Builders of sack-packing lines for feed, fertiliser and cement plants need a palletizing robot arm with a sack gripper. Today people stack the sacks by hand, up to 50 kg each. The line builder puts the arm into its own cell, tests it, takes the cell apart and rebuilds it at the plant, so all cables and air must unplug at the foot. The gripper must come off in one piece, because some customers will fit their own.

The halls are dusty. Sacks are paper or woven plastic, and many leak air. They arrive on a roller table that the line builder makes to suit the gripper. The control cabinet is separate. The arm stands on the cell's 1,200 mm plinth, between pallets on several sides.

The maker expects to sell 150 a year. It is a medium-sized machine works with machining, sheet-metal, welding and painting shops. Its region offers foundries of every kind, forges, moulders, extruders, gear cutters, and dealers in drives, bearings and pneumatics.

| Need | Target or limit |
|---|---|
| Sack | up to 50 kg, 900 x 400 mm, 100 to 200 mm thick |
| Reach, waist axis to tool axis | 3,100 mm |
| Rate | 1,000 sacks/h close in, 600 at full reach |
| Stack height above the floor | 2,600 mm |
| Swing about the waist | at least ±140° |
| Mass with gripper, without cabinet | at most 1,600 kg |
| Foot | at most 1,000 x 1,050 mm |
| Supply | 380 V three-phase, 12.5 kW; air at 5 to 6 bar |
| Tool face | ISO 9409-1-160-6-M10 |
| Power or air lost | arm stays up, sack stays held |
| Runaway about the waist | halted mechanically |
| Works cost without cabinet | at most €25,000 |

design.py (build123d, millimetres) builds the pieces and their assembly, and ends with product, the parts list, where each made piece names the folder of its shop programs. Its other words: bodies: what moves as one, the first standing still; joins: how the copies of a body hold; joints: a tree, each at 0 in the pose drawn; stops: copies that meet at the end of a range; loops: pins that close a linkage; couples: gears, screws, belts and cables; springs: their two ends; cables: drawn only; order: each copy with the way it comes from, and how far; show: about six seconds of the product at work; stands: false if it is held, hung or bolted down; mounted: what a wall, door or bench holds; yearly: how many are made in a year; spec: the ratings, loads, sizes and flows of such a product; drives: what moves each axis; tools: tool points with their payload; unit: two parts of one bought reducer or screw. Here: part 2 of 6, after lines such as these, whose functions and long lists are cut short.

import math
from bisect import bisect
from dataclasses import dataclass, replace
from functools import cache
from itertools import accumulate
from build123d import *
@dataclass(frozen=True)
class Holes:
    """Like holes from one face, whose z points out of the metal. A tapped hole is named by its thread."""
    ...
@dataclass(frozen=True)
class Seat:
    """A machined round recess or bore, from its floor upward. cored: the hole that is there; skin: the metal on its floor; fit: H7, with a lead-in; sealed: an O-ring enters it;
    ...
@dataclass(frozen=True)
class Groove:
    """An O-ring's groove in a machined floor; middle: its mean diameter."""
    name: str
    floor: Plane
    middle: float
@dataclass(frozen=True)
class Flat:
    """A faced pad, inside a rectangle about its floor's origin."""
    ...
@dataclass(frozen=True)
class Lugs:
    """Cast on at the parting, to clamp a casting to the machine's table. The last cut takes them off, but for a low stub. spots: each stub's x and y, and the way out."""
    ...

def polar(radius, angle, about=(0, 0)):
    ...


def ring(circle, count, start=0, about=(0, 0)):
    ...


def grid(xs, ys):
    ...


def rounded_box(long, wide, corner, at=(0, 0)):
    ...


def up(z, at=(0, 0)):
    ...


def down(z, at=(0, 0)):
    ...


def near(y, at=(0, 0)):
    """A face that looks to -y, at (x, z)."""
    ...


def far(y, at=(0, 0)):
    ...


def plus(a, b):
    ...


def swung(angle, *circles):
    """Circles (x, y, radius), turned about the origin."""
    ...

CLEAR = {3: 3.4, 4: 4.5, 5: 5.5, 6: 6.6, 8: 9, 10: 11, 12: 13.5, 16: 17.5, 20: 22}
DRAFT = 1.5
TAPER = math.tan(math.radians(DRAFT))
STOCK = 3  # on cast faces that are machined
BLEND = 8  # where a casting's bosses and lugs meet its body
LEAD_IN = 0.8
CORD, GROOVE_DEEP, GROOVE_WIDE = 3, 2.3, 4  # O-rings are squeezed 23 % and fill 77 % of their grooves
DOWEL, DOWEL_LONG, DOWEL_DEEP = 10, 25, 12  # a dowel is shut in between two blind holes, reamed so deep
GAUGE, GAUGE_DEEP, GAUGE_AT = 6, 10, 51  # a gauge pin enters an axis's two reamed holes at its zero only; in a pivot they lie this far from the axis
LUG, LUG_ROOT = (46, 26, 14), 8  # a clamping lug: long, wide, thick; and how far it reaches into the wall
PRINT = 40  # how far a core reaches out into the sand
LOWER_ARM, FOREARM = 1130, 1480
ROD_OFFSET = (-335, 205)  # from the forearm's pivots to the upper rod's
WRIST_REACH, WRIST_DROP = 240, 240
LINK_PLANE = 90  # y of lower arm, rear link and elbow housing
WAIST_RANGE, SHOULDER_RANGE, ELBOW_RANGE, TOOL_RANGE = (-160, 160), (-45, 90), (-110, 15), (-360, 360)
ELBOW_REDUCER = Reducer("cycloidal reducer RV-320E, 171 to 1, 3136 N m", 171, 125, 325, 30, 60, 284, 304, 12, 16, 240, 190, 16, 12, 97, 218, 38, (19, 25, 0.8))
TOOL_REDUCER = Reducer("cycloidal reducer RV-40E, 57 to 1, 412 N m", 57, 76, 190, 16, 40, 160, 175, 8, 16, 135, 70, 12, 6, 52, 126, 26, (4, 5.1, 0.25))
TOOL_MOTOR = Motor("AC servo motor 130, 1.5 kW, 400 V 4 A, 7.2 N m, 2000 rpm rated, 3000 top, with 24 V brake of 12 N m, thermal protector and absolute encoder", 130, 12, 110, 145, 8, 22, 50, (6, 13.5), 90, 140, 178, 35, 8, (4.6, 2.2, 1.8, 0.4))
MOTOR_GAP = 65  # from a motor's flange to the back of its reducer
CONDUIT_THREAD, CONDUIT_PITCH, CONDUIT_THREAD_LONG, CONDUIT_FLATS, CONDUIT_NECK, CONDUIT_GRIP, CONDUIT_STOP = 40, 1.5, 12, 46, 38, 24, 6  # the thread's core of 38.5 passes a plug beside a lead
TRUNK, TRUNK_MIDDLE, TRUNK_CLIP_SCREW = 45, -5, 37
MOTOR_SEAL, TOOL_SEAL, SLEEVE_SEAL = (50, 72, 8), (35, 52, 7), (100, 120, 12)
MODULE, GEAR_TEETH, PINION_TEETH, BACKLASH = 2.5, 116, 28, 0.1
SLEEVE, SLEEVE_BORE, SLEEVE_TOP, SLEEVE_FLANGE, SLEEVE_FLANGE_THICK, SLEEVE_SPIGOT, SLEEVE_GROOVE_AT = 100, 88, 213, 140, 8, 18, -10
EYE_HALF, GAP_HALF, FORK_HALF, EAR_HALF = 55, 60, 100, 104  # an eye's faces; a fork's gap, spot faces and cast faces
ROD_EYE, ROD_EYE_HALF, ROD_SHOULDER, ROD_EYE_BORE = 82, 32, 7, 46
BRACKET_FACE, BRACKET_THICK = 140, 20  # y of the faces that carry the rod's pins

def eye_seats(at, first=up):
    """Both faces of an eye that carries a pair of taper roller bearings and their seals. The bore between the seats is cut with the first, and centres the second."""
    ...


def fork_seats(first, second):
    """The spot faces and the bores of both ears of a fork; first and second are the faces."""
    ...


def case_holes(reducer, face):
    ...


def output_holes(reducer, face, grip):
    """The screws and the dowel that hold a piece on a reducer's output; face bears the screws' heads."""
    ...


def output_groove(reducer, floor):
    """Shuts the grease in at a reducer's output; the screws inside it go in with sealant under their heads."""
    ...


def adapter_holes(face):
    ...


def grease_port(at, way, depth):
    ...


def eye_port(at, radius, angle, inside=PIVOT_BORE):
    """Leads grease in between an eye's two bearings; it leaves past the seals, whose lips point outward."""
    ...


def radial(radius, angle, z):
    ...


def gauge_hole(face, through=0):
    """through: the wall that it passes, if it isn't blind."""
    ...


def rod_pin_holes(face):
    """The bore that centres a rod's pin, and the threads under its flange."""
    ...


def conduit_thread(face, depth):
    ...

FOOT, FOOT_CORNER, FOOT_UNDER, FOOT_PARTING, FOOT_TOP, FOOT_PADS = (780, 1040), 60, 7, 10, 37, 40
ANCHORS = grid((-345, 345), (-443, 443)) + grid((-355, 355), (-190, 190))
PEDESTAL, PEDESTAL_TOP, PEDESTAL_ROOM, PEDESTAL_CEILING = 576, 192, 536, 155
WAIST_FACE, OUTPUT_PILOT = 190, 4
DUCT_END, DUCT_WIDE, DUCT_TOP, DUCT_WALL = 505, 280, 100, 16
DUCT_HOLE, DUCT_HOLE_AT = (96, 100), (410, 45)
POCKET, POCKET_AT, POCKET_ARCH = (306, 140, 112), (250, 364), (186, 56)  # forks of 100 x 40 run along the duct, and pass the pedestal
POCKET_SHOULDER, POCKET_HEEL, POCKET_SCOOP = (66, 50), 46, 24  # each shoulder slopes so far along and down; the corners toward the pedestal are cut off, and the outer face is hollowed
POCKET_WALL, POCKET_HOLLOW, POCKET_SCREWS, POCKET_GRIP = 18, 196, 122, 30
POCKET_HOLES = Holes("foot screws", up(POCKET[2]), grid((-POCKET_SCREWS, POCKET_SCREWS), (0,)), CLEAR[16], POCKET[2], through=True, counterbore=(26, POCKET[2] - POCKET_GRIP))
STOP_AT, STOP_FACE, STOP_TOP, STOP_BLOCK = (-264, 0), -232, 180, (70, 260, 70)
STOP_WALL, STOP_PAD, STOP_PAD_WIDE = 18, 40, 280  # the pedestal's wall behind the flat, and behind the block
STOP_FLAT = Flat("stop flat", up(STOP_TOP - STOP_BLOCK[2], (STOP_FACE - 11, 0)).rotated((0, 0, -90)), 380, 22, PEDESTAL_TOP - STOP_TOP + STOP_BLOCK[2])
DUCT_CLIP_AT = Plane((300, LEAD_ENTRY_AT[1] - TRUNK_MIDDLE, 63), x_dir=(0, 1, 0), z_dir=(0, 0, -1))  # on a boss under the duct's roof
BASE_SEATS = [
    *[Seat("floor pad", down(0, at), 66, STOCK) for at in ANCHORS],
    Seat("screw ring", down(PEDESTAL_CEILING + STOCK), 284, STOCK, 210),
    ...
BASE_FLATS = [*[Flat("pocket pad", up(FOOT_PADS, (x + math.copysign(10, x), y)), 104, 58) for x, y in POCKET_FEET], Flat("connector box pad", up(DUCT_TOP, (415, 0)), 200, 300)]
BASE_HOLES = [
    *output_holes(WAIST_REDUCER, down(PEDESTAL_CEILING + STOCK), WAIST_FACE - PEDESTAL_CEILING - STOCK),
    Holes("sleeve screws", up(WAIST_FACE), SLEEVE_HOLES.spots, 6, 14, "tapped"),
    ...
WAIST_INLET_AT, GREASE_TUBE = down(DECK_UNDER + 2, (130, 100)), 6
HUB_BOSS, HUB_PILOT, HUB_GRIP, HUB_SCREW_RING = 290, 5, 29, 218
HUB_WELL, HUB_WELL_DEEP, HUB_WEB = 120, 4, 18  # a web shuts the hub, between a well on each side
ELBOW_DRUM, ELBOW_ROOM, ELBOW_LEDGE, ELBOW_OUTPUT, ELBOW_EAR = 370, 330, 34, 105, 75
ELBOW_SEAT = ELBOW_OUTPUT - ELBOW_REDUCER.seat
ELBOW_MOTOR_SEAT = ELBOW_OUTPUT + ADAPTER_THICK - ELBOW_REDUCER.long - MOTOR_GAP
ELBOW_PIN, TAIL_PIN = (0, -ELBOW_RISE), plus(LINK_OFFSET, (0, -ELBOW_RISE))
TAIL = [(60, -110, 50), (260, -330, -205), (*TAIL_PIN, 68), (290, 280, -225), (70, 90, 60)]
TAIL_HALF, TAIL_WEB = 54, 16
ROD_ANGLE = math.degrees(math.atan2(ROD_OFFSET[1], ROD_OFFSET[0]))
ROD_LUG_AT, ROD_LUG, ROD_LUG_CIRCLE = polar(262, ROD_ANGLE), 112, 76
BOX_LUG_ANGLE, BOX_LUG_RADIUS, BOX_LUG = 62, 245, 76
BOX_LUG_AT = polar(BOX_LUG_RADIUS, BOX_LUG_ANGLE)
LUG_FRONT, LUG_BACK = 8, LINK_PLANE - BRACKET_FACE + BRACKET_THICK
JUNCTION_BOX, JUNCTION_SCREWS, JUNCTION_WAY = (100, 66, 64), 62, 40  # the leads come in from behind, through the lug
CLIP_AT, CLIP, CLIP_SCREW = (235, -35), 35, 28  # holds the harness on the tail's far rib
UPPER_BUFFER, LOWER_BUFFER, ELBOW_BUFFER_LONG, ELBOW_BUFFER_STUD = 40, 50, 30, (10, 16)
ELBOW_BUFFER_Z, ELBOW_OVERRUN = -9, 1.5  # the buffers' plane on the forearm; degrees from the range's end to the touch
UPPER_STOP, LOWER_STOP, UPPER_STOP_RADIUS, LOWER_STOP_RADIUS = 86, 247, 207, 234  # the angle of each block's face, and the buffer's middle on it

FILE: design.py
ELBOW_LUGS = Lugs(0, [(*polar(ELBOW_DRUM / 2 + 1.5, 205), 205), (400, 42, 83), (400, -111, -84)])
ROD_LUG_HOLES = Holes("rod bracket screws", up(LUG_FRONT), ring(ROD_LUG_CIRCLE, 4, ROD_ANGLE + 45, ROD_LUG_AT), CLEAR[12], LUG_FRONT - LUG_BACK, through=True)
BOX_LUG_HOLES = Holes("junction box screws", down(LUG_BACK), ring(JUNCTION_SCREWS, 2, -BOX_LUG_ANGLE, (BOX_LUG_AT[0], -BOX_LUG_AT[1])), CLEAR[6], LUG_FRONT - LUG_BACK, through=True)
ELBOW_OUTLET, TAIL_PORT = grease_port((*polar(ELBOW_DRUM / 2, 105), -10), (*polar(1, 105), 0), 22), eye_port(TAIL_PIN, TAIL[2][2], 45)
CLIP_THREAD = Holes("clip screw", down(-TAIL_HALF, CLIP_AT), [(-CLIP_SCREW, 0)], 6, 12, "tapped")
ELBOW_HOLES = [case_holes(ELBOW_REDUCER, up(ELBOW_SEAT)), adapter_holes(down(ELBOW_MOTOR_SEAT)), ROD_LUG_HOLES, BOX_LUG_HOLES, ELBOW_OUTLET, TAIL_PORT, CLIP_THREAD,
               Holes("lead way", up(LUG_FRONT), [BOX_LUG_AT], JUNCTION_WAY, LUG_FRONT - LUG_BACK, through=True)]
ROD_BRACKET = [(*ROD_LUG_AT, ROD_LUG / 2), (*ROD_OFFSET, 38)]
ROD_BRACKET_HOLES = [replace(ROD_LUG_HOLES, face=up(BRACKET_THICK), d=12, depth=BRACKET_THICK, kind="tapped"), *rod_pin_holes(down(0, ROD_OFFSET))]

FOREARM_HUB, FOREARM_WALL, FOREARM_EYE, FOREARM_PARTING = 180, 12, 66, 36
FOREARM_ROWS = [(-FOREARM_HUB, -FOREARM_HUB, FOREARM_HUB, 21, 142, 3.6), (80, -216, 156, 21, 142, 3.6), (200, -226, 74, 21, 141, 3.8), (330, -216, 34, 20, 138, 4), (520, -196, 17, 4, 126, 4),
                (700, -174, 14, -12, 112, 4), (870, -152, 20, -24, 98, 4), (1030, -124, 31, -34, 84, 4), (1200, -94, 46, -43, 68, 4), (1350, -69, 58, -48, 54, 4), (FOREARM, -58, 58, -50, 50, 4)]
FOREARM_OUTPUT = ELBOW_OUTPUT - LINK_PLANE
FOREARM_COVER_SEAT, FOREARM_OPENING = 128, 222
FOREARM_COVER_RING = [(250, FOREARM_COVER_SEAT - 22), (304, 160)]  # diameter, z: the ring under the cover widens into the wall, and keeps 6 of metal behind the seat
FOREARM_BACK = 140  # flat, to lie on the machine's table
FOREARM_COVER, FOREARM_COVER_THICK, FOREARM_COVER_CROWN, FOREARM_COVER_SCREWS = 256, 2, 18, ring(240, 6)
FOREARM_COVER_HOLES = Holes("screws", up(FOREARM_COVER_THICK), FOREARM_COVER_SCREWS, CLEAR[6], FOREARM_COVER_THICK, through=True)
FOREARM_WINDOWS = [(238, -116, 190, 84, 1), (735, -88, 165, 60, 1), (735, -88, 165, 60, -1), (1235, -24, 130, 50, -1)]  # x, y, length, width, side
BLIND_PLUG, BLIND_PLUG_RIM = 16, 22  # shuts an inspection hole, in the cover and in the hub's rim
COVER_PEEP = Holes("inspection hole", Plane((*polar(90, 118), 8.5), z_dir=(*polar(0.26, 118), 1)), [(0, 0)], BLIND_PLUG, FOREARM_COVER_THICK + 1, through=True)
HUB_PEEP = Holes("inspection hole", Plane((*polar(155, 151), 123.3), z_dir=(*polar(0.7, 151), 1)), [(0, 0)], BLIND_PLUG, FOREARM_WALL + 6, through=True)
FOREARM_SEATS = [
    Seat("hub face", down(FOREARM_OUTPUT - HUB_PILOT), HUB_BOSS + 8, STOCK, HUB_WELL),
    Seat("reducer pilot", down(FOREARM_OUTPUT), ELBOW_REDUCER.output, HUB_PILOT, HUB_WELL, HUB_PILOT, True),
    output_groove(ELBOW_REDUCER, down(FOREARM_OUTPUT)),
    Seat("cover seat", up(FOREARM_COVER_SEAT), FOREARM_COVER + 2, 16, FOREARM_OPENING, 16),
    Seat("screw ring", up(FOREARM_OUTPUT + HUB_GRIP), HUB_SCREW_RING, STOCK, HUB_WELL),
    *eye_seats((FOREARM, 0)),
]
FOREARM_LUGS = Lugs(FOREARM_PARTING, [*[(*polar(FOREARM_HUB + 1.5, angle), angle) for angle in (135, 225)], (1280, 56, 95), (1280, -82, -80)])
UPPER_TOUCH, LOWER_TOUCH = UPPER_STOP - (180 - ELBOW_RANGE[1] - ELBOW_OVERRUN), LOWER_STOP - (180 - ELBOW_RANGE[0] + ELBOW_OVERRUN)  # where the blocks' faces lie on the forearm as they touch
STRIKER_GAP = ELBOW_BUFFER_LONG - TAPER * (LINK_PLANE + FOREARM_PARTING)  # a buffer's length, less the draft: the striker's faces lie parallel to the blocks'
STRIKER = [*swung(UPPER_TOUCH, (192, STRIKER_GAP + 6, 6), (218, STRIKER_GAP + 6, 6)), *swung(LOWER_TOUCH, (260, -STRIKER_GAP - 6, 6), (206, -STRIKER_GAP - 14, 14))]
# Inside, the wall is thicker at the hub and under the striker. It swings sideways with every sack, so both taper into it by 4 times the step, and leave no notch
ROOT_FOOT, ROOT_RUN, HUB_ROOT, HUB_ROOT_TOP = 28, 4, 274, FOREARM_OUTPUT + HUB_GRIP + STOCK
HUB_FLARE = [(HUB_BOSS + 1, 17, BLEND), (HUB_BOSS + 34, ROOT_FOOT)]  # diameter, z: outside, the hub's boss flares into the wall
STRIKER_ROOT, STRIKER_ROOT_TOP = [(80, -230, 20), (165, -230, 20), (130, -135, 30), (80, -160, 20)], 54
HAUNCH, HAUNCH_TOP, HAUNCH_RUN = [(-40, -192, 20), (120, -234, 20)], 94, 0.5  # thickens the side wall where it stands on the striker's root
STRIKER_END, STRIKER_SEAT = ELBOW_BUFFER_Z - LOWER_BUFFER / 2 - 2, STRIKER_GAP + TAPER * (FOREARM_PARTING - ELBOW_BUFFER_Z)
UPPER_THREAD, LOWER_THREAD = (Holes("buffer stud", Plane((*polar(way * STRIKER_SEAT, angle + 90, polar(radius, angle)), ELBOW_BUFFER_Z), z_dir=(*polar(-way, angle + 90), -TAPER)), [(0, 0)],
                                    ELBOW_BUFFER_STUD[0], ELBOW_BUFFER_STUD[1] + 3, "tapped") for angle, radius, way in ((UPPER_TOUCH, UPPER_STOP_RADIUS, 1), (LOWER_TOUCH, LOWER_STOP_RADIUS, -1)))
HUB_RING = (164, 216, 4)  # spreads the screws' pull on the aluminium
HUB_RING_HOLES = output_holes(ELBOW_REDUCER, up(HUB_RING[2]), HUB_RING[2])[0]
FOREARM_PORTS = [grease_port((0, 0, FOREARM_OUTPUT + HUB_WELL_DEEP + HUB_WEB), (0, 0, 1), HUB_WEB), eye_port((FOREARM, 0), FOREARM_EYE - 0.7, -90)]
FOREARM_HOLES = [*output_holes(ELBOW_REDUCER, up(FOREARM_OUTPUT + HUB_GRIP), HUB_GRIP), Holes("cover screws", up(FOREARM_COVER_SEAT), FOREARM_COVER_SCREWS, 6, 12, "tapped"),
                 gauge_hole(down(-EYE_HALF, (FOREARM, GAUGE_AT))), HUB_PEEP, *FOREARM_PORTS, UPPER_THREAD, LOWER_THREAD]
ROD_EYE_PORT = eye_port((0, 0), ROD_EYE / 2, 90, ROD_EYE_BORE)

# ---------------------------------------------------------------- sizes: wrist, about axis 4 at the height of the wrist pivot

WRIST_RING, WRIST_RING_DEEP, WRIST_NOSE, WRIST_BOTTOM = 234, -112, 212, -198
TOOL_OUTPUT = -204
TOOL_SEAT = TOOL_OUTPUT + TOOL_REDUCER.seat
TOOL_MOTOR_SEAT = TOOL_OUTPUT + TOOL_REDUCER.long + MOTOR_GAP
WRIST_RECESS, WRIST_FLOOR, WRIST_ROOM, WRIST_CORE = 200, -90, 176, 42
WRIST_PIN, HORN_PIN = (WRIST_REACH, 0), plus((WRIST_REACH, 0), ROD_OFFSET)
WRIST_EARS = [(45, -90, 20), (150, -82, 28), (*WRIST_PIN, 68), (132, 30, -34), (45, -24, 20)]
# The horn keeps the tool level: the rod pulls it with up to 11 kN. Its wide foot and its rib, behind the cover
HORN = [(-25, -80, 20), (20, -80, 20), (20, -20, 20), (*HORN_PIN, 38), (-80, 0, 30)]
HORN_RIB, HORN_RIB_FACE = [(-14, -66, 16), (8, -20, 20), (-72, 138, 12), (-44, 0, 18)], 165
WRIST_PAD = rounded_box(84, 90, 10, (0, -56))  # carries the type plate
HORN_ROOT = [(-25, -80, 17), (20, -80, 17), (20, -20, 17), (-40, -20, 17)]
COVER_ROWS = [(0, -117, 117, 115, 0), (38, -118, 119, 115, 0), (76, -126, 116, 112, 0), (113, -150, 105, 104, 0), (148, -170, 84, 92, 10), (181, -153, 53, 74, 40), (206, -124, 12, 50, 60),
              (220, -86, -34, 18, 80)]  # z, x from and to, half width, the wall's lean
COVER_WALL, COVER_FOOT, COVER_SPIGOT, COVER_SPIGOT_LONG = 5, 5, 194, 20
COVER_WAYS, COVER_BOSS, COVER_CHAMBER = [up(220, (-116, 0)), far(128, (58, 36))], 56, 46  # the conduits' bosses: out at the top, and in at the far side
COVER_POCKET, COVER_LUG = (-50, 12, 95), 10  # a pocket on each side leads down to two screws: x from and to, y of its back
COVER_SCREWS = [polar(108.5, way * angle) for way in (-1, 1) for angle in (90, 110)]
BREATHER_WAY = Plane((-146.5, 0, 97), z_dir=(-1, 0, -1.7))  # the tool reducer breathes through a tube that ends under the cover's nose
COVER_HOLES = [Holes("screws", up(COVER_LUG), COVER_SCREWS, CLEAR[6], COVER_LUG, through=True), *[conduit_thread(face, CONDUIT_THREAD_LONG) for face in COVER_WAYS],
               Holes("breather", BREATHER_WAY, [(0, 0)], GREASE_TUBE + 0.5, 14, through=True)]
WRIST_SEATS = [
    Seat("motor seat", up(TOOL_MOTOR_SEAT), 180, STOCK, WRIST_CORE),
    Seat("motor pilot", up(TOOL_MOTOR_SEAT - 5), TOOL_MOTOR.pilot, 5, WRIST_CORE, 5, True),
    Seat("reducer recess", down(TOOL_SEAT), TOOL_REDUCER.flange + 6, TOOL_SEAT - WRIST_BOTTOM, TOOL_REDUCER.pilot - 2 * STOCK),
    Seat("reducer pilot", down(TOOL_SEAT + 27), TOOL_REDUCER.pilot, 27, TOOL_REDUCER.pilot - 2 * STOCK, 0, True, True),
    Seat("seal seat", down(WRIST_FLOOR + 9), TOOL_SEAL[1], 9, WRIST_CORE, 0, True),
    Seat("horn face", far(BRACKET_FACE, HORN_PIN), ROD_EYE + 8, STOCK),
    Seat("horn face", near(BRACKET_FACE - BRACKET_THICK, HORN_PIN), 56, 2, 0, 2),
    *fork_seats(near(-FORK_HALF, WRIST_PIN), far(FORK_HALF, WRIST_PIN)),
]
WRIST_DRAINS = Holes("drain holes", down(-112), grid((143,), (-40, 40)), 8, 26, through=True)  # let water out of the pocket between the ears
WRIST_OUTLET = grease_port((*polar(WRIST_NOSE / 2, -30), -130), (*polar(1, -30), 0), 20)
BREATHER = grease_port((*polar(WRIST_RING / 2, 140), -102), (*polar(1, 140), 0), 31)
TOOL_GAUGE_ANGLE = 120  # at the tool's zero, a gauge with two pins enters nose and flange
WRIST_HOLES = [
    case_holes(TOOL_REDUCER, down(TOOL_SEAT)),
    Holes("motor screws", up(TOOL_MOTOR_SEAT), ring(TOOL_MOTOR.circle, 4, 45), TOOL_MOTOR.screw, 16, "tapped"),
    Holes("cover screws", up(0), COVER_SCREWS, 6, 18, "tapped"),
    *rod_pin_holes(far(BRACKET_FACE, HORN_PIN)),
    gauge_hole(far(EAR_HALF, polar(GAUGE_AT, -90, WRIST_PIN)), EAR_HALF - GAP_HALF),  # the elbow's zero: the forearm lies level
    gauge_hole(radial(WRIST_NOSE / 2, TOOL_GAUGE_ANGLE, WRIST_BOTTOM + 10), 9),
    WRIST_OUTLET, BREATHER,
]

# The tool face is ISO 9409-1-160-6-M10; its pilot is sunk deep enough for the heads of the reducer's screws.
FLANGE, FLANGE_CIRCLE, FLANGE_PILOT, FLANGE_PILOT_DEEP = 200, 160, 100, 20
FLANGE_OUTPUT, FLANGE_RECESS, FLANGE_GROOVE = WRIST_DROP + TOOL_OUTPUT, 3, (194, 14, 18)
FLANGE_WELL, FLANGE_WELL_FLOOR = 25, 24  # the nipple on the rim feeds the reducer through this well
FLANGE_RIM, FLANGE_SEAL = radial(FLANGE / 2, -60, 28), output_groove(TOOL_REDUCER, up(FLANGE_OUTPUT))
FLANGE_PORT = Holes("grease port", FLANGE_RIM, [(0, 0)], 10, 8, "tapped", fine=1)
FLANGE_SCREWS, FLANGE_DOWEL = ring(FLANGE_CIRCLE, 6, 30), [(FLANGE_CIRCLE / 2, 0)]
FLANGE_HOLES = [*output_holes(TOOL_REDUCER, down(FLANGE_PILOT_DEEP), FLANGE_OUTPUT - FLANGE_PILOT_DEEP),
                Holes("tool screws", down(0), FLANGE_SCREWS, 10, 18, "tapped"), Holes("tool dowel", down(0), FLANGE_DOWEL, DOWEL, DOWEL_DEEP, "reamed", countersink=DOWEL + 2 * LEAD_IN),
                Holes("grease way", FLANGE_RIM, [(0, 0)], 7, (FLANGE - FLANGE_WELL) / 2 + 1, through=True), FLANGE_PORT, gauge_hole(radial(FLANGE / 2, TOOL_GAUGE_ANGLE, 28))]


# ---------------------------------------------------------------- sizes: gripper, from the middle of the tool face

GRIPPER_PLATE, GRIPPER_SPIGOT, GRIPPER_CORNER = (300, 340, 15), 6, 12
BEAM, BEAM_LONG, BEAM_Y = (40, 80), 722, 150  # T-slot profile, series 40, slot 8, which comes anodised
CROSS_BEAM, CROSS_BEAM_LONG, CROSS_BEAM_X = (80, 80), 560, 200
SLOT_PITCH, SLOT_LIP, PROFILE_CORE, PROFILE_CORNER = 40, 4.5, 6.8, 4
SLOT = [(4, 0), (4, SLOT_LIP), (10, SLOT_LIP), (10, 7), (4.5, 13.5)]  # half width, depth
BEAM_VOID, CROSS_BEAM_VOID = (32, 14), 44
PEG, PEG_LONG, PEG_TIP, PEG_TAPER, PEG_RIBS = 6, 10, 5, 2, (7.1, 0.5)  # the pegs of the cross beams' caps; their ribs as moulded: across, thick
BEAM_Z = -GRIPPER_PLATE[2] - BEAM[1] / 2
BEAM_SIDE = BEAM_Y + BEAM[0] / 2
CROSS_BEAM_TOP = BEAM_Z - BEAM[1] / 2
CROSS_BEAM_Z = CROSS_BEAM_TOP - CROSS_BEAM[1] / 2
CROSS_BEAM_UNDER = CROSS_BEAM_TOP - CROSS_BEAM[1]
SLOTS = (-SLOT_PITCH / 2, SLOT_PITCH / 2)
BEAM_HOLES = [Holes("cap screws", Plane((way * BEAM_LONG / 2, 0, 0), x_dir=(0, 1, 0), z_dir=(way, 0, 0)), grid((0,), SLOTS), 8, 22, "tapped") for way in (1, -1)]
CAP_LONG, CAP_WALL, CAP_END, CAP_PLAY, CAP_EDGE = 42, 4, 3, 0.3, 1
CAP_SLEEVE = (8.4, 12, CAP_END)  # takes the screw's pull off the plastic
CAP_OUTLINE = rounded_box(*(size + 2 * (CAP_PLAY + CAP_WALL) for size in BEAM), PROFILE_CORNER + CAP_PLAY + CAP_WALL)
CAP_HOLES = Holes("sleeves", up(CAP_END), BEAM_HOLES[0].spots, CAP_SLEEVE[1] + 0.3, CAP_END, through=True)
GUSSET, GUSSET_WIDE, GUSSET_THICK, GUSSET_RIB, GUSSET_X = 80, 38, 6, 4, CROSS_BEAM_X + SLOTS[0]
GUSSET_HOLES = [Holes("to the cross beam", up(GUSSET_THICK), grid((0,), (20, 60)), CLEAR[8], GUSSET_THICK, through=True),
                Holes("to the beam", far(GUSSET_THICK), grid((0,), (-20, -60)), CLEAR[8], GUSSET_THICK, through=True)]

PRESS_BODY, PRESS_STROKE, PRESS_OUT, PRESS_END = (114, 54, 270), 200, 92, (110, 48, 12)  # guided cylinder, bore 32
PRESS_GUIDES, PRESS_FOOT = 39, PRESS_BODY[2] + PRESS_OUT + 2
PRESS_PLATE, PRESS_PLATE_THICK, PRESS_PLATE_LIP, PRESS_PLATE_CORNER = (170, 280), 3, 25, 8
PRESS_PLATE_LINE = [(way * (PRESS_PLATE[1] - PRESS_PLATE_THICK) / 2, z) for way, z in ((-1, PRESS_PLATE_LIP), (-1, PRESS_PLATE_THICK / 2), (1, PRESS_PLATE_THICK / 2), (1, PRESS_PLATE_LIP))]
PRESS_PLATE_HOLES = Holes("cylinder screws", down(0), grid((-20, 20), (-14, 14)), CLEAR[8], PRESS_PLATE_THICK, through=True)
GRIPPER_HOLES = [
    Holes("flange screws", down(-GRIPPER_PLATE[2]), FLANGE_SCREWS, CLEAR[10], GRIPPER_PLATE[2], through=True),
    Holes("drives the dowel out", up(0), FLANGE_DOWEL, 6, GRIPPER_PLATE[2], through=True),
    Holes("beam screws", up(0), grid((-120, -60, 60, 120), (-BEAM_Y, BEAM_Y)), CLEAR[8], GRIPPER_PLATE[2], through=True),
]
GRIPPER_DOWEL = Holes("flange dowel", up(0), FLANGE_DOWEL, DOWEL, DOWEL_DEEP, "reamed")
SWIVEL_THREAD = conduit_thread(up(0, (-100, 100)), GRIPPER_PLATE[2])
# The press cylinder hangs on a bracket between the beams, so the whole gripper comes off its plate by the eight screws on top
PRESS_BRACKET_WIDE, PRESS_BRACKET_THICK, PRESS_BRACKET_TOP, PRESS_BRACKET_FOOT, PRESS_BRACKET_CORNER = 116, 5, -28, -92, 8
BEAM_INSIDE, PRESS_TOP = BEAM_Y - BEAM[0] / 2, PRESS_BRACKET_TOP - PRESS_BRACKET_THICK
PRESS_BRACKET_LINE = [(way * (BEAM_INSIDE - PRESS_BRACKET_THICK / 2), z) for way, z in ((-1, PRESS_BRACKET_FOOT), (-1, PRESS_TOP + PRESS_BRACKET_THICK / 2), (1, PRESS_TOP + PRESS_BRACKET_THICK / 2), (1, PRESS_BRACKET_FOOT))]
PRESS_BRACKET_HOLES = [Holes("press cylinder screws", up(PRESS_BRACKET_TOP), grid((-34, 34), (-19, 19)), CLEAR[8], PRESS_BRACKET_THICK, through=True),
                       *[Holes("beam screws", face(way * (BEAM_INSIDE - PRESS_BRACKET_THICK), (0, BEAM_Z + SLOTS[0])), grid((-35, 35), (0,)), CLEAR[8], PRESS_BRACKET_THICK, through=True) for face, way in ((near, 1), (far, -1))]]

PILLOW, PILLOW_HIGH, PILLOW_BOLTS, PILLOW_SLOT, PILLOW_HUB, PILLOW_RING = (165, 48, 17), 42.9, 121, (21, 17), (80, 26), (40.3, -22.2, 15.9)  # UCP206
PILLOW_X, PILLOW_GRUB, PILLOW_WASHER = CROSS_BEAM_X + SLOTS[1], -17.2, (9, 28, 3)
RACK_SHAFT, RACK_SHAFT_LONG, RACK_Y, RACK_Z = 30, 640, 200, CROSS_BEAM_UNDER - PILLOW_HIGH
KEY, KEY_FLOOR = (28, 8, 7), 11  # DIN 6885 A
KEY_REACH = KEY_FLOOR + KEY[2]
# Swing arm and lever lie across the shaft, X up and Y outward.
SWING_ARM_X, SWING_ARM_THICK, SWING_ARM_HUB, RAIL_FACE = 300, 35, 32, 60
RAIL, RAIL_DROPS = (1250, 20, 30), (144, 289)
TIE_BAR, TIE_DROP = (670, *RAIL[1:]), 65  # ties a rack's two arms together, under its shaft
BAR_DROPS = (TIE_DROP, *RAIL_DROPS)
SWING_ARM = [(0, 0, SWING_ARM_HUB), (-50, RAIL_FACE - 12, 12), (-291, RAIL_FACE - 14, 14), (-190, -280, -300)]
SWING_ARM_HOLES = [
    Holes("shaft", up(SWING_ARM_THICK), [(0, 0)], RACK_SHAFT, SWING_ARM_THICK, "reamed", through=True),
    Holes("set screw", Plane.YZ.offset(SWING_ARM_HUB), [(0, SWING_ARM_THICK / 2)], 6, SWING_ARM_HUB - 10, "tapped", through=True),
    Holes("rail screws", far(RAIL_FACE), [(-drop, -SWING_ARM_THICK / 2) for drop in BAR_DROPS], 8, 19, "tapped"),
]
FINGER_WIDE, FINGER_THICK, FINGER_BEND, FINGER_DROP, FINGER_REACH, FINGER_PITCH, FINGER_COUNT, FINGER_TIP = 35, 8, 12, 394, 200, 173, 8, 15
FINGER_XS = [FINGER_PITCH * (k - (FINGER_COUNT - 1) / 2) for k in range(FINGER_COUNT)]
FINGER_BOTTOM = RAIL_DROPS[0] - FINGER_DROP
FINGER_LINE = [(-FINGER_THICK / 2, RAIL[2] / 2), (-FINGER_THICK / 2, FINGER_BOTTOM + FINGER_THICK / 2), (-FINGER_REACH, FINGER_BOTTOM + FINGER_THICK / 2)]
FINGER_HOLES = Holes("rail screws", far(0), [(0, drop - RAIL_DROPS[0]) for drop in RAIL_DROPS], 6, FINGER_THICK, "tapped", through=True)
# At each arm a plate lies over tie bar and rails, and keeps the rack square. It shares the screws of the arm and of the finger beside it.
RACK_PLATE, RACK_PLATE_THICK, RACK_PLATE_CORNER, PLATED_FINGER = (130, RAIL_DROPS[1] - TIE_DROP + RAIL[2]), 3, 6, FINGER_XS[5]
RACK_PLATE_OUTLINE = rounded_box(*RACK_PLATE, RACK_PLATE_CORNER, ((TIE_BAR[0] - RACK_PLATE[0]) / 2, (TIE_DROP + RAIL_DROPS[1]) / 2))
RACK_PLATE_HOLES = [Holes("swing arm screws", up(RACK_PLATE_THICK), grid((SWING_ARM_X,), BAR_DROPS), CLEAR[8], RACK_PLATE_THICK, through=True),
                    Holes("finger screws", up(RACK_PLATE_THICK), grid((PLATED_FINGER,), RAIL_DROPS), CLEAR[6], RACK_PLATE_THICK, through=True)]
RAIL_HOLES = [Holes("finger screws", far(RAIL[1] / 2), [(x, 0) for x in FINGER_XS if abs(x) != PLATED_FINGER], CLEAR[6], RAIL[1], through=True, counterbore=(11, 2.5)),
              Holes("swing arm screws", far(RAIL[1] / 2), grid((-SWING_ARM_X, SWING_ARM_X), (0,)), CLEAR[8], RAIL[1], through=True),
              Holes("rack plate screws", far(RAIL[1] / 2), grid((-PLATED_FINGER, PLATED_FINGER), (0,)), CLEAR[6], RAIL[1], through=True)]

CYLINDER_X, CYLINDER_Z, CYLINDER_TILT, CYLINDER_PIN, CYLINDER_BORE, CYLINDER_STROKE = 109, -145, 4, 16, 80, 70
CYLINDER_SQUARE, CYLINDER_SCREWS, CYLINDER_HINGE, CYLINDER_BODY, CYLINDER_CAP, CYLINDER_ROD, CYLINDER_REACH = 95, 72, 36, 124, 17, 20, 352
CYLINDER_PORTS = (CYLINDER_HINGE + CYLINDER_CAP / 2, CYLINDER_HINGE + CYLINDER_BODY - CYLINDER_CAP / 2)
CLEVIS_WIDE, CLEVIS_GAP, CLEVIS_PLATE, CLEVIS_GRIP, FITTING = 90, 50, 14, 10, (14, 20)  # ISO 15552 MP2 and MP4, bore 80
CYLINDER_EYE, CYLINDER_BALL, CYLINDER_SHANK = (42, 15), (24, 21), (27, 64)  # ISO 8139 rod eye M16 x 1.5: head, ball, shank
CIRCLIP = (15.2, 20, 1)  # DIN 471 16 x 1, as fitted
CYLINDER_Y = CYLINDER_HINGE - BEAM_SIDE
LEVER_PIN = polar(CYLINDER_REACH, 90 - CYLINDER_TILT, (CYLINDER_Z - RACK_Z, CYLINDER_Y - RACK_Y))
LEVER, LEVER_THICK, LEVER_GAP = [(0, 0, 30), (*LEVER_PIN, 16)], 20, 22  # each rack has two, with the rod's eye between them
LEVER_XS, LEVER_PAIR = [CYLINDER_X + way * (LEVER_GAP + LEVER_THICK) / 2 for way in (-1, 1)], LEVER_GAP + 2 * LEVER_THICK
LEVER_HOLES = [
    Holes("shaft", up(LEVER_THICK), [(0, 0)], RACK_SHAFT, LEVER_THICK, "reamed", through=True),
    Holes("clevis pin", up(LEVER_THICK), [LEVER_PIN], CYLINDER_PIN, LEVER_THICK, "reamed", through=True),
    Holes("set screw", Plane((-LEVER[0][2], 0, LEVER_THICK / 2), z_dir=(-1, 0, 0)), [(0, 0)], 6, LEVER[0][2] - 10, "tapped", through=True),
]
KEY_SEATS = (-SWING_ARM_X, *(-x for x in LEVER_XS), SWING_ARM_X)
HANGER, HANGER_THICK, HANGER_TAB, HANGER_NECK = 130, 15, 76, 12
HANGER_FLAT = CROSS_BEAM_X - CROSS_BEAM[0] / 2 - CYLINDER_X - 2  # clears the cross beam
HANGER_SCREWS = grid(SLOTS, [BEAM_Z + slot - CYLINDER_Z for slot in SLOTS])
HANGER_OUTLINE = [(0, 0, HANGER / 2), (HANGER_TAB / 2 + HANGER_NECK, 66, -HANGER_NECK), *[(way * (HANGER_TAB / 2 - 18), HANGER_SCREWS[1][1], 18) for way in (1, -1)], (-HANGER_TAB / 2 - HANGER_NECK, 66, -HANGER_NECK)]
CLEVIS_SCREWS = grid(*[(-CYLINDER_SCREWS / 2, CYLINDER_SCREWS / 2)] * 2)
CLEVIS_HOLES = Holes("screws", up(CLEVIS_PLATE - CYLINDER_HINGE), CLEVIS_SCREWS, CLEAR[10], CLEVIS_PLATE, through=True, counterbore=(18, CLEVIS_PLATE - CLEVIS_GRIP))
HANGER_HOLES = [Holes("beam screws", up(HANGER_THICK), HANGER_SCREWS, CLEAR[8], HANGER_THICK, through=True), Holes("clevis screws", down(0), CLEVIS_SCREWS, 10, HANGER_THICK, "tapped", through=True)]

# Two plates lie flat under the cross beams, between the pillow blocks: one carries the valves, the other the terminal box and the air's regulator. Their Y points to -y, and their Z down.
SERVICE_THICK, SERVICE_OUTLINE = 8, rounded_box(176, 200, 10, (248, 0))
VALVE, VALVE_SPOTS, VALVE_SCREWS = (169, 60, 22), grid((256,), (35, -35)), (-11, 11)
SERVICE_HOLES = [Holes("beam screws", up(SERVICE_THICK), grid((CROSS_BEAM_X + SLOTS[0],), (-84, 84)), CLEAR[8], SERVICE_THICK, through=True),
                 Holes("valve screws", up(SERVICE_THICK), [plus(at, (x, 0)) for at in VALVE_SPOTS for x in VALVE_SCREWS], 4, SERVICE_THICK, "tapped", through=True)]
TERMINAL_BOX, TERMINAL_SPOT, TERMINAL_SCREWS = (140, 100, 90), (-120, 88), (-30, 30)
REGULATOR_SPOT, REGULATOR_BODY, REGULATOR_PORTS, REGULATOR_BOWL = (-358, 84), (50, 52), 30, (44, 62)
REGULATOR_NECK, REGULATOR_KNOB, REGULATOR_NUT = (30, 16), (28, 26), (36, 6)  # panel thread M30 x 1.5
GAUGE_RING, GAUGE_DIAL, GAUGE_FROM, GAUGE_FRONT, GAUGE_STEM = 70, 46, 10, 38, (9.73, 0.907, 7)  # the stem is G1/8
BOX_PLATE_OUTLINE = rounded_box(320, 60, 10, (-226, REGULATOR_SPOT[1]))
BOX_PLATE_HOLES = [Holes("beam screws", up(SERVICE_THICK), grid((-CROSS_BEAM_X - SLOTS[1],), [REGULATOR_SPOT[1] + way * 15 for way in (-1, 1)]), CLEAR[8], SERVICE_THICK, through=True),
                   Holes("terminal box screws", down(0), [(TERMINAL_SPOT[0] + x, -TERMINAL_SPOT[1]) for x in TERMINAL_SCREWS], CLEAR[6], SERVICE_THICK, through=True),
                   Holes("regulator", up(SERVICE_THICK), [REGULATOR_SPOT], REGULATOR_NECK[0] + 0.5, SERVICE_THICK, through=True)]

# ---------------------------------------------------------------- shapes that many pieces use

def outline(circles, inset=0):
    """The face inside a line drawn taut round circles (x, y, radius), anticlockwise; a negative radius is a hollow."""
    circles = [(Vector(x, y), r - inset) for x, y, r in circles]
    runs, edges = [], []
    for (a, ra), (b, rb) in zip(circles, circles[1:] + circles[:1]):
        way = math.atan2((b - a).Y, (b - a).X) - math.asin((rb - ra) / (b - a).length)
        left = Vector(-math.sin(way), math.cos(way))
        runs.append((a - left * ra, b - left * rb, Vector(math.cos(way), math.sin(way))))
    for (start, end, way), following in zip(runs, runs[1:] + runs[:1]):
        edges.append(Edge.make_line(start, end))
        if (following[0] - end).length > 1e-6:
            edges.append(Edge.make_tangent_arc(end, way, following[0]))
    return Face(Wire(edges))


def slab(circles, low, high, edge=0, inset=0, parting=0):
    """An outline drawn from the parting down to low and up to high, with draft and rounded edges."""
    with BuildPart() as block:
        face = Pos(0, 0, parting) * outline(circles, inset)
        for end in (low, high):
            if end != parting:
                extrude(face if end > parting else -face, abs(end - parting), taper=DRAFT)
        ends = [end for end in (low, high) if abs(end - parting) > edge + 1]
        if edge and ends:
            fillet([e for e in block.edges() if any(abs((e @ 0.5).Z - end) + abs((e @ 0).Z - end) < 1e-4 for end in ends)], edge)
    return block.part


def prism(circles, low, high, inset=0):
    return Solid.extrude(Pos(0, 0, low) * outline(circles, inset), (0, 0, high - low))


def mound(circles, low, high, run):
    """An outline at high, whose flanks spread by run for each 1 that they fall."""
    return Solid.make_loft([Pos(0, 0, z) * outline(circles, run * (z - high)).outer_wire() for z in (low, high)], ruled=True)


def turned(profile, at=Plane.XY):
    """A solid of revolution about z through (diameter, z); a third number rounds that corner, or bevels it if negative."""
    face = Face(Wire.make_polygon([(p[0] / 2, 0, p[1]) for p in profile]))
    for d, z, radius in (p for p in profile if len(p) == 3):
        corner = [min(face.vertices(), key=lambda v: math.hypot(v.X - d / 2, v.Z - z))]
        face = face.fillet_2d(radius, corner) if radius > 0 else face.chamfer_2d(-radius, -radius, corner)
    return at * Solid.revolve(face, 360, Axis.Z)


def rod(d, start, end, at=Plane.XY):
    return turned([(0, start), (d, start), (d, end), (0, end)], at)


def boss(d, root, top, at=Plane.XY, edge=0):
    """A cast boss that is d across at its top, and grows by the draft toward its root."""
    return turned([(0, root), (d + 2 * TAPER * abs(top - root), root), (d, top, edge) if edge else (d, top), (0, top)], at)


def disc(d, low, high, at=Plane.XY, edge=6, parting=0):
    """A cast eye that is d across at the parting, with draft and a rounded edge on both sides."""
    return turned([(0, low), (d - 2 * TAPER * (parting - low), low, edge), (d, parting), (d - 2 * TAPER * (high - parting), high, edge), (0, high)], at)


def core_print(d, face, long=PRINT):
    """The end of a core that reaches out of a face, along the pull, into the sand."""
    return turned([(0, -1), (d, -1), (d - 0.1 * long, long), (0, long)], face)


def section(x, y0, y1, z0, z1, n, mid, slope):
    """The outline across X at x: y0 to y1 wide at the parting (mid), z0 to z1 high."""
    y, half, edges = (y0 + y1) / 2, (y1 - y0) / 2, []
    turns = [k * math.pi / 400 for k in range(401)]
    rise = [abs(math.sin(t)) ** (2 / n) if 0 < k < 400 else 0 for k, t in enumerate(turns)]
    for high in (z1 - mid, z0 - mid):
        lean = min(slope * abs(high), 0.6 * half)
        fine = [Vector(x, y + (half - lean * r) * math.copysign(abs(math.cos(t)) ** (2 / n), math.cos(t)), mid + high * r) for t, r in zip(turns, rise)]
        run = [0, *accumulate((b - a).length for a, b in zip(fine, fine[1:]))]
        spots = [(bisect(run, s := run[-1] * k / 16) - 1, s) for k in range(1, 16)]
        points = [fine[0], *(fine[i] + (fine[i + 1] - fine[i]) * ((s - run[i]) / (run[i + 1] - run[i])) for i, s in spots), fine[-1]]
        ways = [Vector(0, -lean, way * high).normalized() * (run[-1] / 16) for way in (1, -1)]
        edges.append(Edge.make_spline(points, ways, parameters=list(range(17)), scale=False))
    return Wire(edges)


def hub_rows(row, radius):
    """Rows that close the start of a link as a hub about Z."""
    x, y0, y1, z0, z1, n, mid = row
    rows = []
    for f in (0.14, 0.2, 0.3, 0.4, 0.5, 0.6, 0.7, 0.8, 0.87, 0.93, 0.97, 0.99, 1):
        high = (1 - (1 - f * f) ** (n / 2)) ** (1 / n)
        rows.append((x + radius * (1 - math.sqrt(1 - f * f)), y0 * f, y1 * f, mid + (z0 - mid) * high, mid + (z1 - mid) * high, n, mid))
    return rows


def even(rows, count=40):
    """Rows at even steps, on curves that pass through the given ones without overshoot."""
    steps = [math.hypot(b[0] - a[0], max(abs(v - u) for u, v in zip(a[1:5], b[1:5]))) for a, b in zip(rows, rows[1:])]
    rates = [[(v - u) / h for u, v in zip(a, b)] for a, b, h in zip(rows, rows[1:], steps)]
    slopes = [rates[0], *([2 * p * q / (p + q) if p * q > 0 else 0 for p, q in zip(a, b)] for a, b in zip(rates, rates[1:])), rates[-1]]
    out = []
    for i in range(count):
        s, k = i * sum(steps) / (count - 1), 0
        while k < len(steps) - 1 and s > steps[k]:
            s, k = s - steps[k], k + 1
        t, h = s / steps[k], steps[k]
        out.append([(1 + 2 * t) * (1 - t) ** 2 * a + t * (1 - t) ** 2 * h * p + t * t * (3 - 2 * t) * b + t * t * (t - 1) * h * q for a, b, p, q in zip(rows[k], rows[k + 1], slopes[k], slopes[k + 1])])
    return out


def flowing(rows, hub=0, mid=0):
    """A smooth, drafted solid along X through rows; hub: the radius that closes its start; mid: the parting."""
    rows = [(*row, mid) for row in rows]
    rows = even(hub_rows(rows[0], hub) + rows[1:], 40) if hub else even(rows, 20)
    pairs = [(rows[max(k - 1, 0)], rows[min(k + 1, len(rows) - 1)]) for k in range(len(rows))]
    steep = [min(math.hypot(1, max(abs(b[1] - a[1]), abs(b[2] - a[2])) / (b[0] - a[0])), 4) for a, b in pairs]
    return Solid.make_loft([section(*row, TAPER * s) for row, s in zip(rows, steep)])


def core_section(x, y0, y1, z0, z1, n, mid):
    """As section, in straight runs."""
    y, half, corner = (y0 + y1) / 2, (y1 - y0) / 2, 0.5 ** (1 / n) + 0.01
    quarter = [(1, 0), (0.98, 0.55), (corner, corner), (0.55, 0.99)]
    side = quarter + [(0, 1)] + [(-across, high) for across, high in quarter[:0:-1]]
    return Wire.make_polygon([(x, y + way * half * across, mid + (z - mid) * high) for way, z in ((1, z1), (-1, z0)) for across, high in side])


def hollow(rows, wall, hub=0, mid=0):
    """The room inside a flowing solid, as its core box makes it"""
    def slope(k, i):
        a, b = rows[max(k - 1, 0)], rows[min(k + 1, len(rows) - 1)]
        return (b[i] - a[i]) / (b[0] - a[0]) * (k > 0)

    rows = [(r[0], *(r[i] + wall * math.hypot(1, slope(k, i)) * (1 if i % 2 else -1) for i in range(1, 5)), r[5], mid + wall * (1 - 2 * (mid - r[3]) / (r[4] - r[3]))) for k, r in enumerate(rows)]
    rows = even(hub_rows((rows[0][0] + wall, *rows[0][1:]), hub - wall) + rows[1:], 26) if hub else even(rows, 12)
    return Solid.make_loft([core_section(*row) for row in rows], ruled=True)


def lug_shapes(lugs):
    long, wide, thick = LUG
    return [frame * slab(rounded_box(long + LUG_ROOT, wide, 4, ((long - LUG_ROOT) / 2, 0)), -thick / 2, thick / 2) for frame in lugs.frames()]


def hole_shapes(holes):
    """What the tools take out for these holes; a blind one ends in the drill's point."""
    mouth = [(0, 0), (holes.d, 0)]
    if holes.counterbore:
        wide, deep = holes.counterbore
        mouth = [(0, 0), (wide, 0), (wide, -deep), (holes.d, -deep)]
    elif holes.countersink:
        mouth = [(0, 0), (holes.countersink, 0), (holes.d, (holes.d - holes.countersink) / 2)]
    elif holes.through:
        mouth = [(0, 2), (holes.d, 2)]
    end = [(0, -holes.depth)]
    if not holes.through:
        end = [(holes.drill, -holes.depth), (holes.drill, -holes.drilled_depth)] * (holes.kind != "drilled") + [(0, -holes.drilled_depth - 0.3 * holes.drill)]
    tool = turned(mouth + [(holes.d, -holes.depth)] + end)
    return [place * tool for place in holes.places()]


def blended(builder, shape, radius=BLEND):
    """Adds a shape to the part that is being built, with a fillet where the two meet."""
    add(shape)
    fillet(builder.edges(Select.NEW), radius)


def machine(*features):
    """Cuts seats, flats, grooves, holes and clamping lugs from the part that is being built."""
    tools = []
    for feature in features:
        if isinstance(feature, Holes):
            tools += hole_shapes(feature)
        elif isinstance(feature, Lugs):
            tools += [frame * Solid.make_box(LUG[0] + 1, LUG[1] + 2, LUG[2] + 2, up(-LUG[2] / 2 - 1, (0, -LUG[1] / 2 - 1))) for frame in feature.frames()]
        elif isinstance(feature, Flat):
            tools.append(feature.floor * prism(rounded_box(feature.long, feature.wide, 1), 0, feature.high + 0.5))
        elif isinstance(feature, Groove):
            tools.append(turned(grid((feature.middle - GROOVE_WIDE,), (0, -GROOVE_DEEP)) + grid((feature.middle + GROOVE_WIDE,), (-GROOVE_DEEP, 0)), feature.floor))
        elif feature.fit:
            long, angle = feature.lead_in
            mouth = feature.d + 2 * (long + 0.5) * math.tan(math.radians(angle))
            tools.append(turned([(0, 0), (feature.d, 0), (feature.d, feature.high - long), (mouth, feature.high + 0.5), (0, feature.high + 0.5)], feature.floor))
        else:
            tools.append(rod(feature.d, 0, feature.high + 0.5, feature.floor))
    add(tools, mode=Mode.SUBTRACT)


def stadium(long, wide):
    return [(-(long - wide) / 2, 0, wide / 2), ((long - wide) / 2, 0, wide / 2)]


def step(d, low, high, mode=Mode.ADD):
    """Adds a round step about z to the part that is being built."""
    with Locations((0, 0, (low + high) / 2)):
        Cylinder(d / 2, abs(high - low), mode=mode)


def bore(d, low, high):
    step(d, low, high, Mode.SUBTRACT)


def groove(d, at):
    """The diameter and the ends of an O-ring's groove, in a spigot for a bore of d."""
    return d - 2 * GROOVE_DEEP, at - GROOVE_WIDE / 2, at + GROOVE_WIDE / 2


def cut_groove(d, at):
    floor, low, high = groove(d, at)
    add(turned([(floor, low), (d, low), (d, high), (floor, high)]), mode=Mode.SUBTRACT)


def rims(builder, *circles):
    """The round edges about z of these (diameter, z)."""
    return [e for e in builder.edges().filter_by(GeomType.CIRCLE) if any(abs(2 * e.radius - d) < 0.2 and (e.arc_center - Vector(0, 0, z)).length < 0.01 for d, z in circles)]


def strip(line, thick, radius):
    """The section of a bent strip, about its middle line."""
    with BuildSketch(mode=Mode.PRIVATE) as side:
        with BuildLine():
            FilletPolyline(*line, radius=radius + thick / 2)
        trace(line_width=thick)
    return side.sketch


def teeth(count):
    """The face of an involute spur gear, 20 degrees, with a tooth on +x."""
    pitch, pressure = MODULE * count / 2, math.radians(20)
    base, root, tip = pitch * math.cos(pressure), pitch - 1.25 * MODULE, pitch + MODULE

    def half(radius):
        lean = math.acos(base / radius)
        return math.degrees((math.pi * MODULE / 2 - BACKLASH) / (2 * pitch) + math.tan(pressure) - pressure - math.tan(lean) + lean)

    low, edges = max(base, root), []
    for middle in (360 * k / count for k in range(count)):
        for side in (-1, 1):
            flank = [polar(r, middle + side * half(r)) for r in (low, 0.6 * low + 0.4 * tip, tip)]
            edges.append(Edge.make_three_point_arc(*flank))
            if low > root:
                edges.append(Edge.make_line(polar(root, middle + side * half(low)), flank[0]))
        edges.append(Edge.make_line(polar(tip, middle - half(tip)), polar(tip, middle + half(tip))))
        edges.append(Edge.make_line(polar(root, middle + half(low)), polar(root, middle + 360 / count - half(low))))
    return Face(Wire(edges))


def keyway(wide, reach, low, high, mode=Mode.SUBTRACT):
    with Locations((reach / 2, 0, (low + high) / 2)):
        Box(reach, wide, high - low, mode=mode)

# ---------------------------------------------------------------- castings: the outer body, the cores, then the machined piece

@cache
def base_body():
    with BuildPart() as base:
        add(slab(rounded_box(*FOOT, FOOT_CORNER), FOOT_UNDER, FOOT_TOP, 6, parting=FOOT_PARTING))
        add(slab(rounded_box(DUCT_END - 200, DUCT_WIDE, 16, (DUCT_END / 2 + 100, 0)), FOOT_UNDER, DUCT_TOP + STOCK, parting=FOOT_PARTING))
        pedestal = turned([(0, FOOT_PARTING), (PEDESTAL + 14, FOOT_PARTING), (PEDESTAL + 12, FOOT_TOP + 1), (PEDESTAL, FOOT_TOP + 8), (PEDESTAL - 8, PEDESTAL_TOP, 10), (0, PEDESTAL_TOP)])
        add(pedestal.split(Plane((STOP_FACE - STOCK, 0, PEDESTAL_TOP), z_dir=(1, 0, -TAPER))))
        add(boss(340, PEDESTAL_TOP - 5, WAIST_FACE + OUTPUT_PILOT + STOCK))
        add([boss(60, FOOT_PARTING - 2, -STOCK, up(0, at)) for at in ANCHORS])
        add([slab(rounded_box(pad.long - 6, pad.wide - 6, 8, tuple(pad.floor.origin)[:2]), FOOT_TOP - 2, FOOT_PADS + STOCK, parting=FOOT_TOP - 2) for pad in BASE_FLATS[:-1]])
    return base.part


def base_core():
    """The room under the waist, and the duct that leads the harness out to the connector box."""
    with BuildPart() as core:
        add(turned([(0, FOOT_UNDER - PRINT), (PEDESTAL_ROOM - 4, FOOT_UNDER - PRINT), (PEDESTAL_ROOM + 6, FOOT_UNDER), (PEDESTAL_ROOM, PEDESTAL_CEILING, -10), (210, PEDESTAL_CEILING), (200, PEDESTAL_CEILING + 10),
                    (SLEEVE - 2 * STOCK, PEDESTAL_CEILING + 10), (SLEEVE - 2 * STOCK, WAIST_FACE + 7), (SLEEVE - 10, WAIST_FACE + PRINT), (0, WAIST_FACE + PRINT)]))
        add(slab(rounded_box(DUCT_END - 200, DUCT_WIDE, 30, (DUCT_END / 2 + 100, 0)), FOOT_UNDER - PRINT, DUCT_TOP - DUCT_WALL, 6, DUCT_WALL + 4, FOOT_UNDER))
        add(slab(rounded_box(*DUCT_HOLE, 15, DUCT_HOLE_AT), DUCT_TOP - 30, DUCT_TOP + PRINT, parting=DUCT_TOP - 30))
        split(bisect_by=Plane.YZ.offset(STOP_FACE + STOP_WALL))
        add(Plane.YZ * prism(rounded_box(STOP_PAD_WIDE, 120, 20, (0, STOP_TOP - 10)), STOP_FACE, STOP_FACE + STOP_PAD), mode=Mode.SUBTRACT)
        add(DUCT_CLIP_AT * slab([(0, 0, 11), (-TRUNK_CLIP_SCREW, 0, 11)], -30, 0, parting=-30), mode=Mode.SUBTRACT)
    return core.part


def make_base():
    with BuildPart() as base:
        add(base_body())
        add(base_core(), mode=Mode.SUBTRACT)
        machine(*BASE_SEATS, *BASE_FLATS, STOP_FLAT)
        machine(*BASE_HOLES)
    return base.part


def segment(chord, rise):
    """The radius of an arc, and how far its centre lies behind its chord."""
    radius = chord ** 2 / (8 * rise) + rise / 2
    return radius, radius - rise


def fork_pocket_body():
    """A bridge, open below; a forklift's fork goes through its arch."""
    (long, wide, high), (along, fall) = POCKET, POCKET_SHOULDER
    scoop, ahead = segment(POCKET_ARCH[0], POCKET_SCOOP)
    with BuildSketch(up(-STOCK)) as plan:
        Rectangle(long, wide)
        chamfer(plan.vertices().group_by(Axis.Y)[-1], POCKET_HEEL)
        with Locations((0, -wide / 2 - ahead)):
            Circle(scoop, mode=Mode.SUBTRACT)
        fillet(plan.vertices(), 18)
    with BuildSketch(Plane.XZ) as side:
        half = [(long / 2 + 10, -STOCK), (long / 2 + 10, high - fall * (along + 10) / along), (long / 2 - along, high)]
        Polygon(*half, *[(-x, z) for x, z in half[::-1]], align=None)
        fillet(side.vertices().group_by(Axis.Y)[-1], 60)
    with BuildPart() as pocket:
        extrude(plan.sketch, high + 2 * STOCK, taper=2 * DRAFT)
        extrude(side.sketch, wide, both=True, mode=Mode.INTERSECT)
        fillet(pocket.edges(Select.NEW).filter_by(lambda edge: edge.center().Z > 0), 10)
    return pocket.part


def fork_pocket_core():
    """The arch, and the hollow over it."""
    (_, wide, high), (arch, below) = POCKET, segment(*POCKET_ARCH)
    front, back, plan = POCKET_SCOOP + POCKET_WALL - wide / 2, wide / 2 - POCKET_WALL, rounded_box(POCKET_HOLLOW + 4, wide + PRINT, 1)
    with BuildPart() as core:
        add(rod(2 * arch, -wide, wide, near(0, (0, -below))))
        add(slab(plan, -STOCK, POCKET_ARCH[1] + 2, inset=-4, parting=-STOCK), mode=Mode.INTERSECT)
        add(slab(rounded_box(POCKET_HOLLOW, back - front, 16, (0, (back + front) / 2)), -STOCK, high - POCKET_WALL - 8, 10, 2, -STOCK))
        add(slab(plan, -STOCK - PRINT, -STOCK, inset=-4, parting=-STOCK))
    return core.part


def make_fork_pocket():
    with BuildPart() as pocket:
        add(fork_pocket_body())
        add(fork_pocket_core(), mode=Mode.SUBTRACT)
        split(bisect_by=Plane.XY)
        machine(POCKET_HOLES)
    return pocket.part
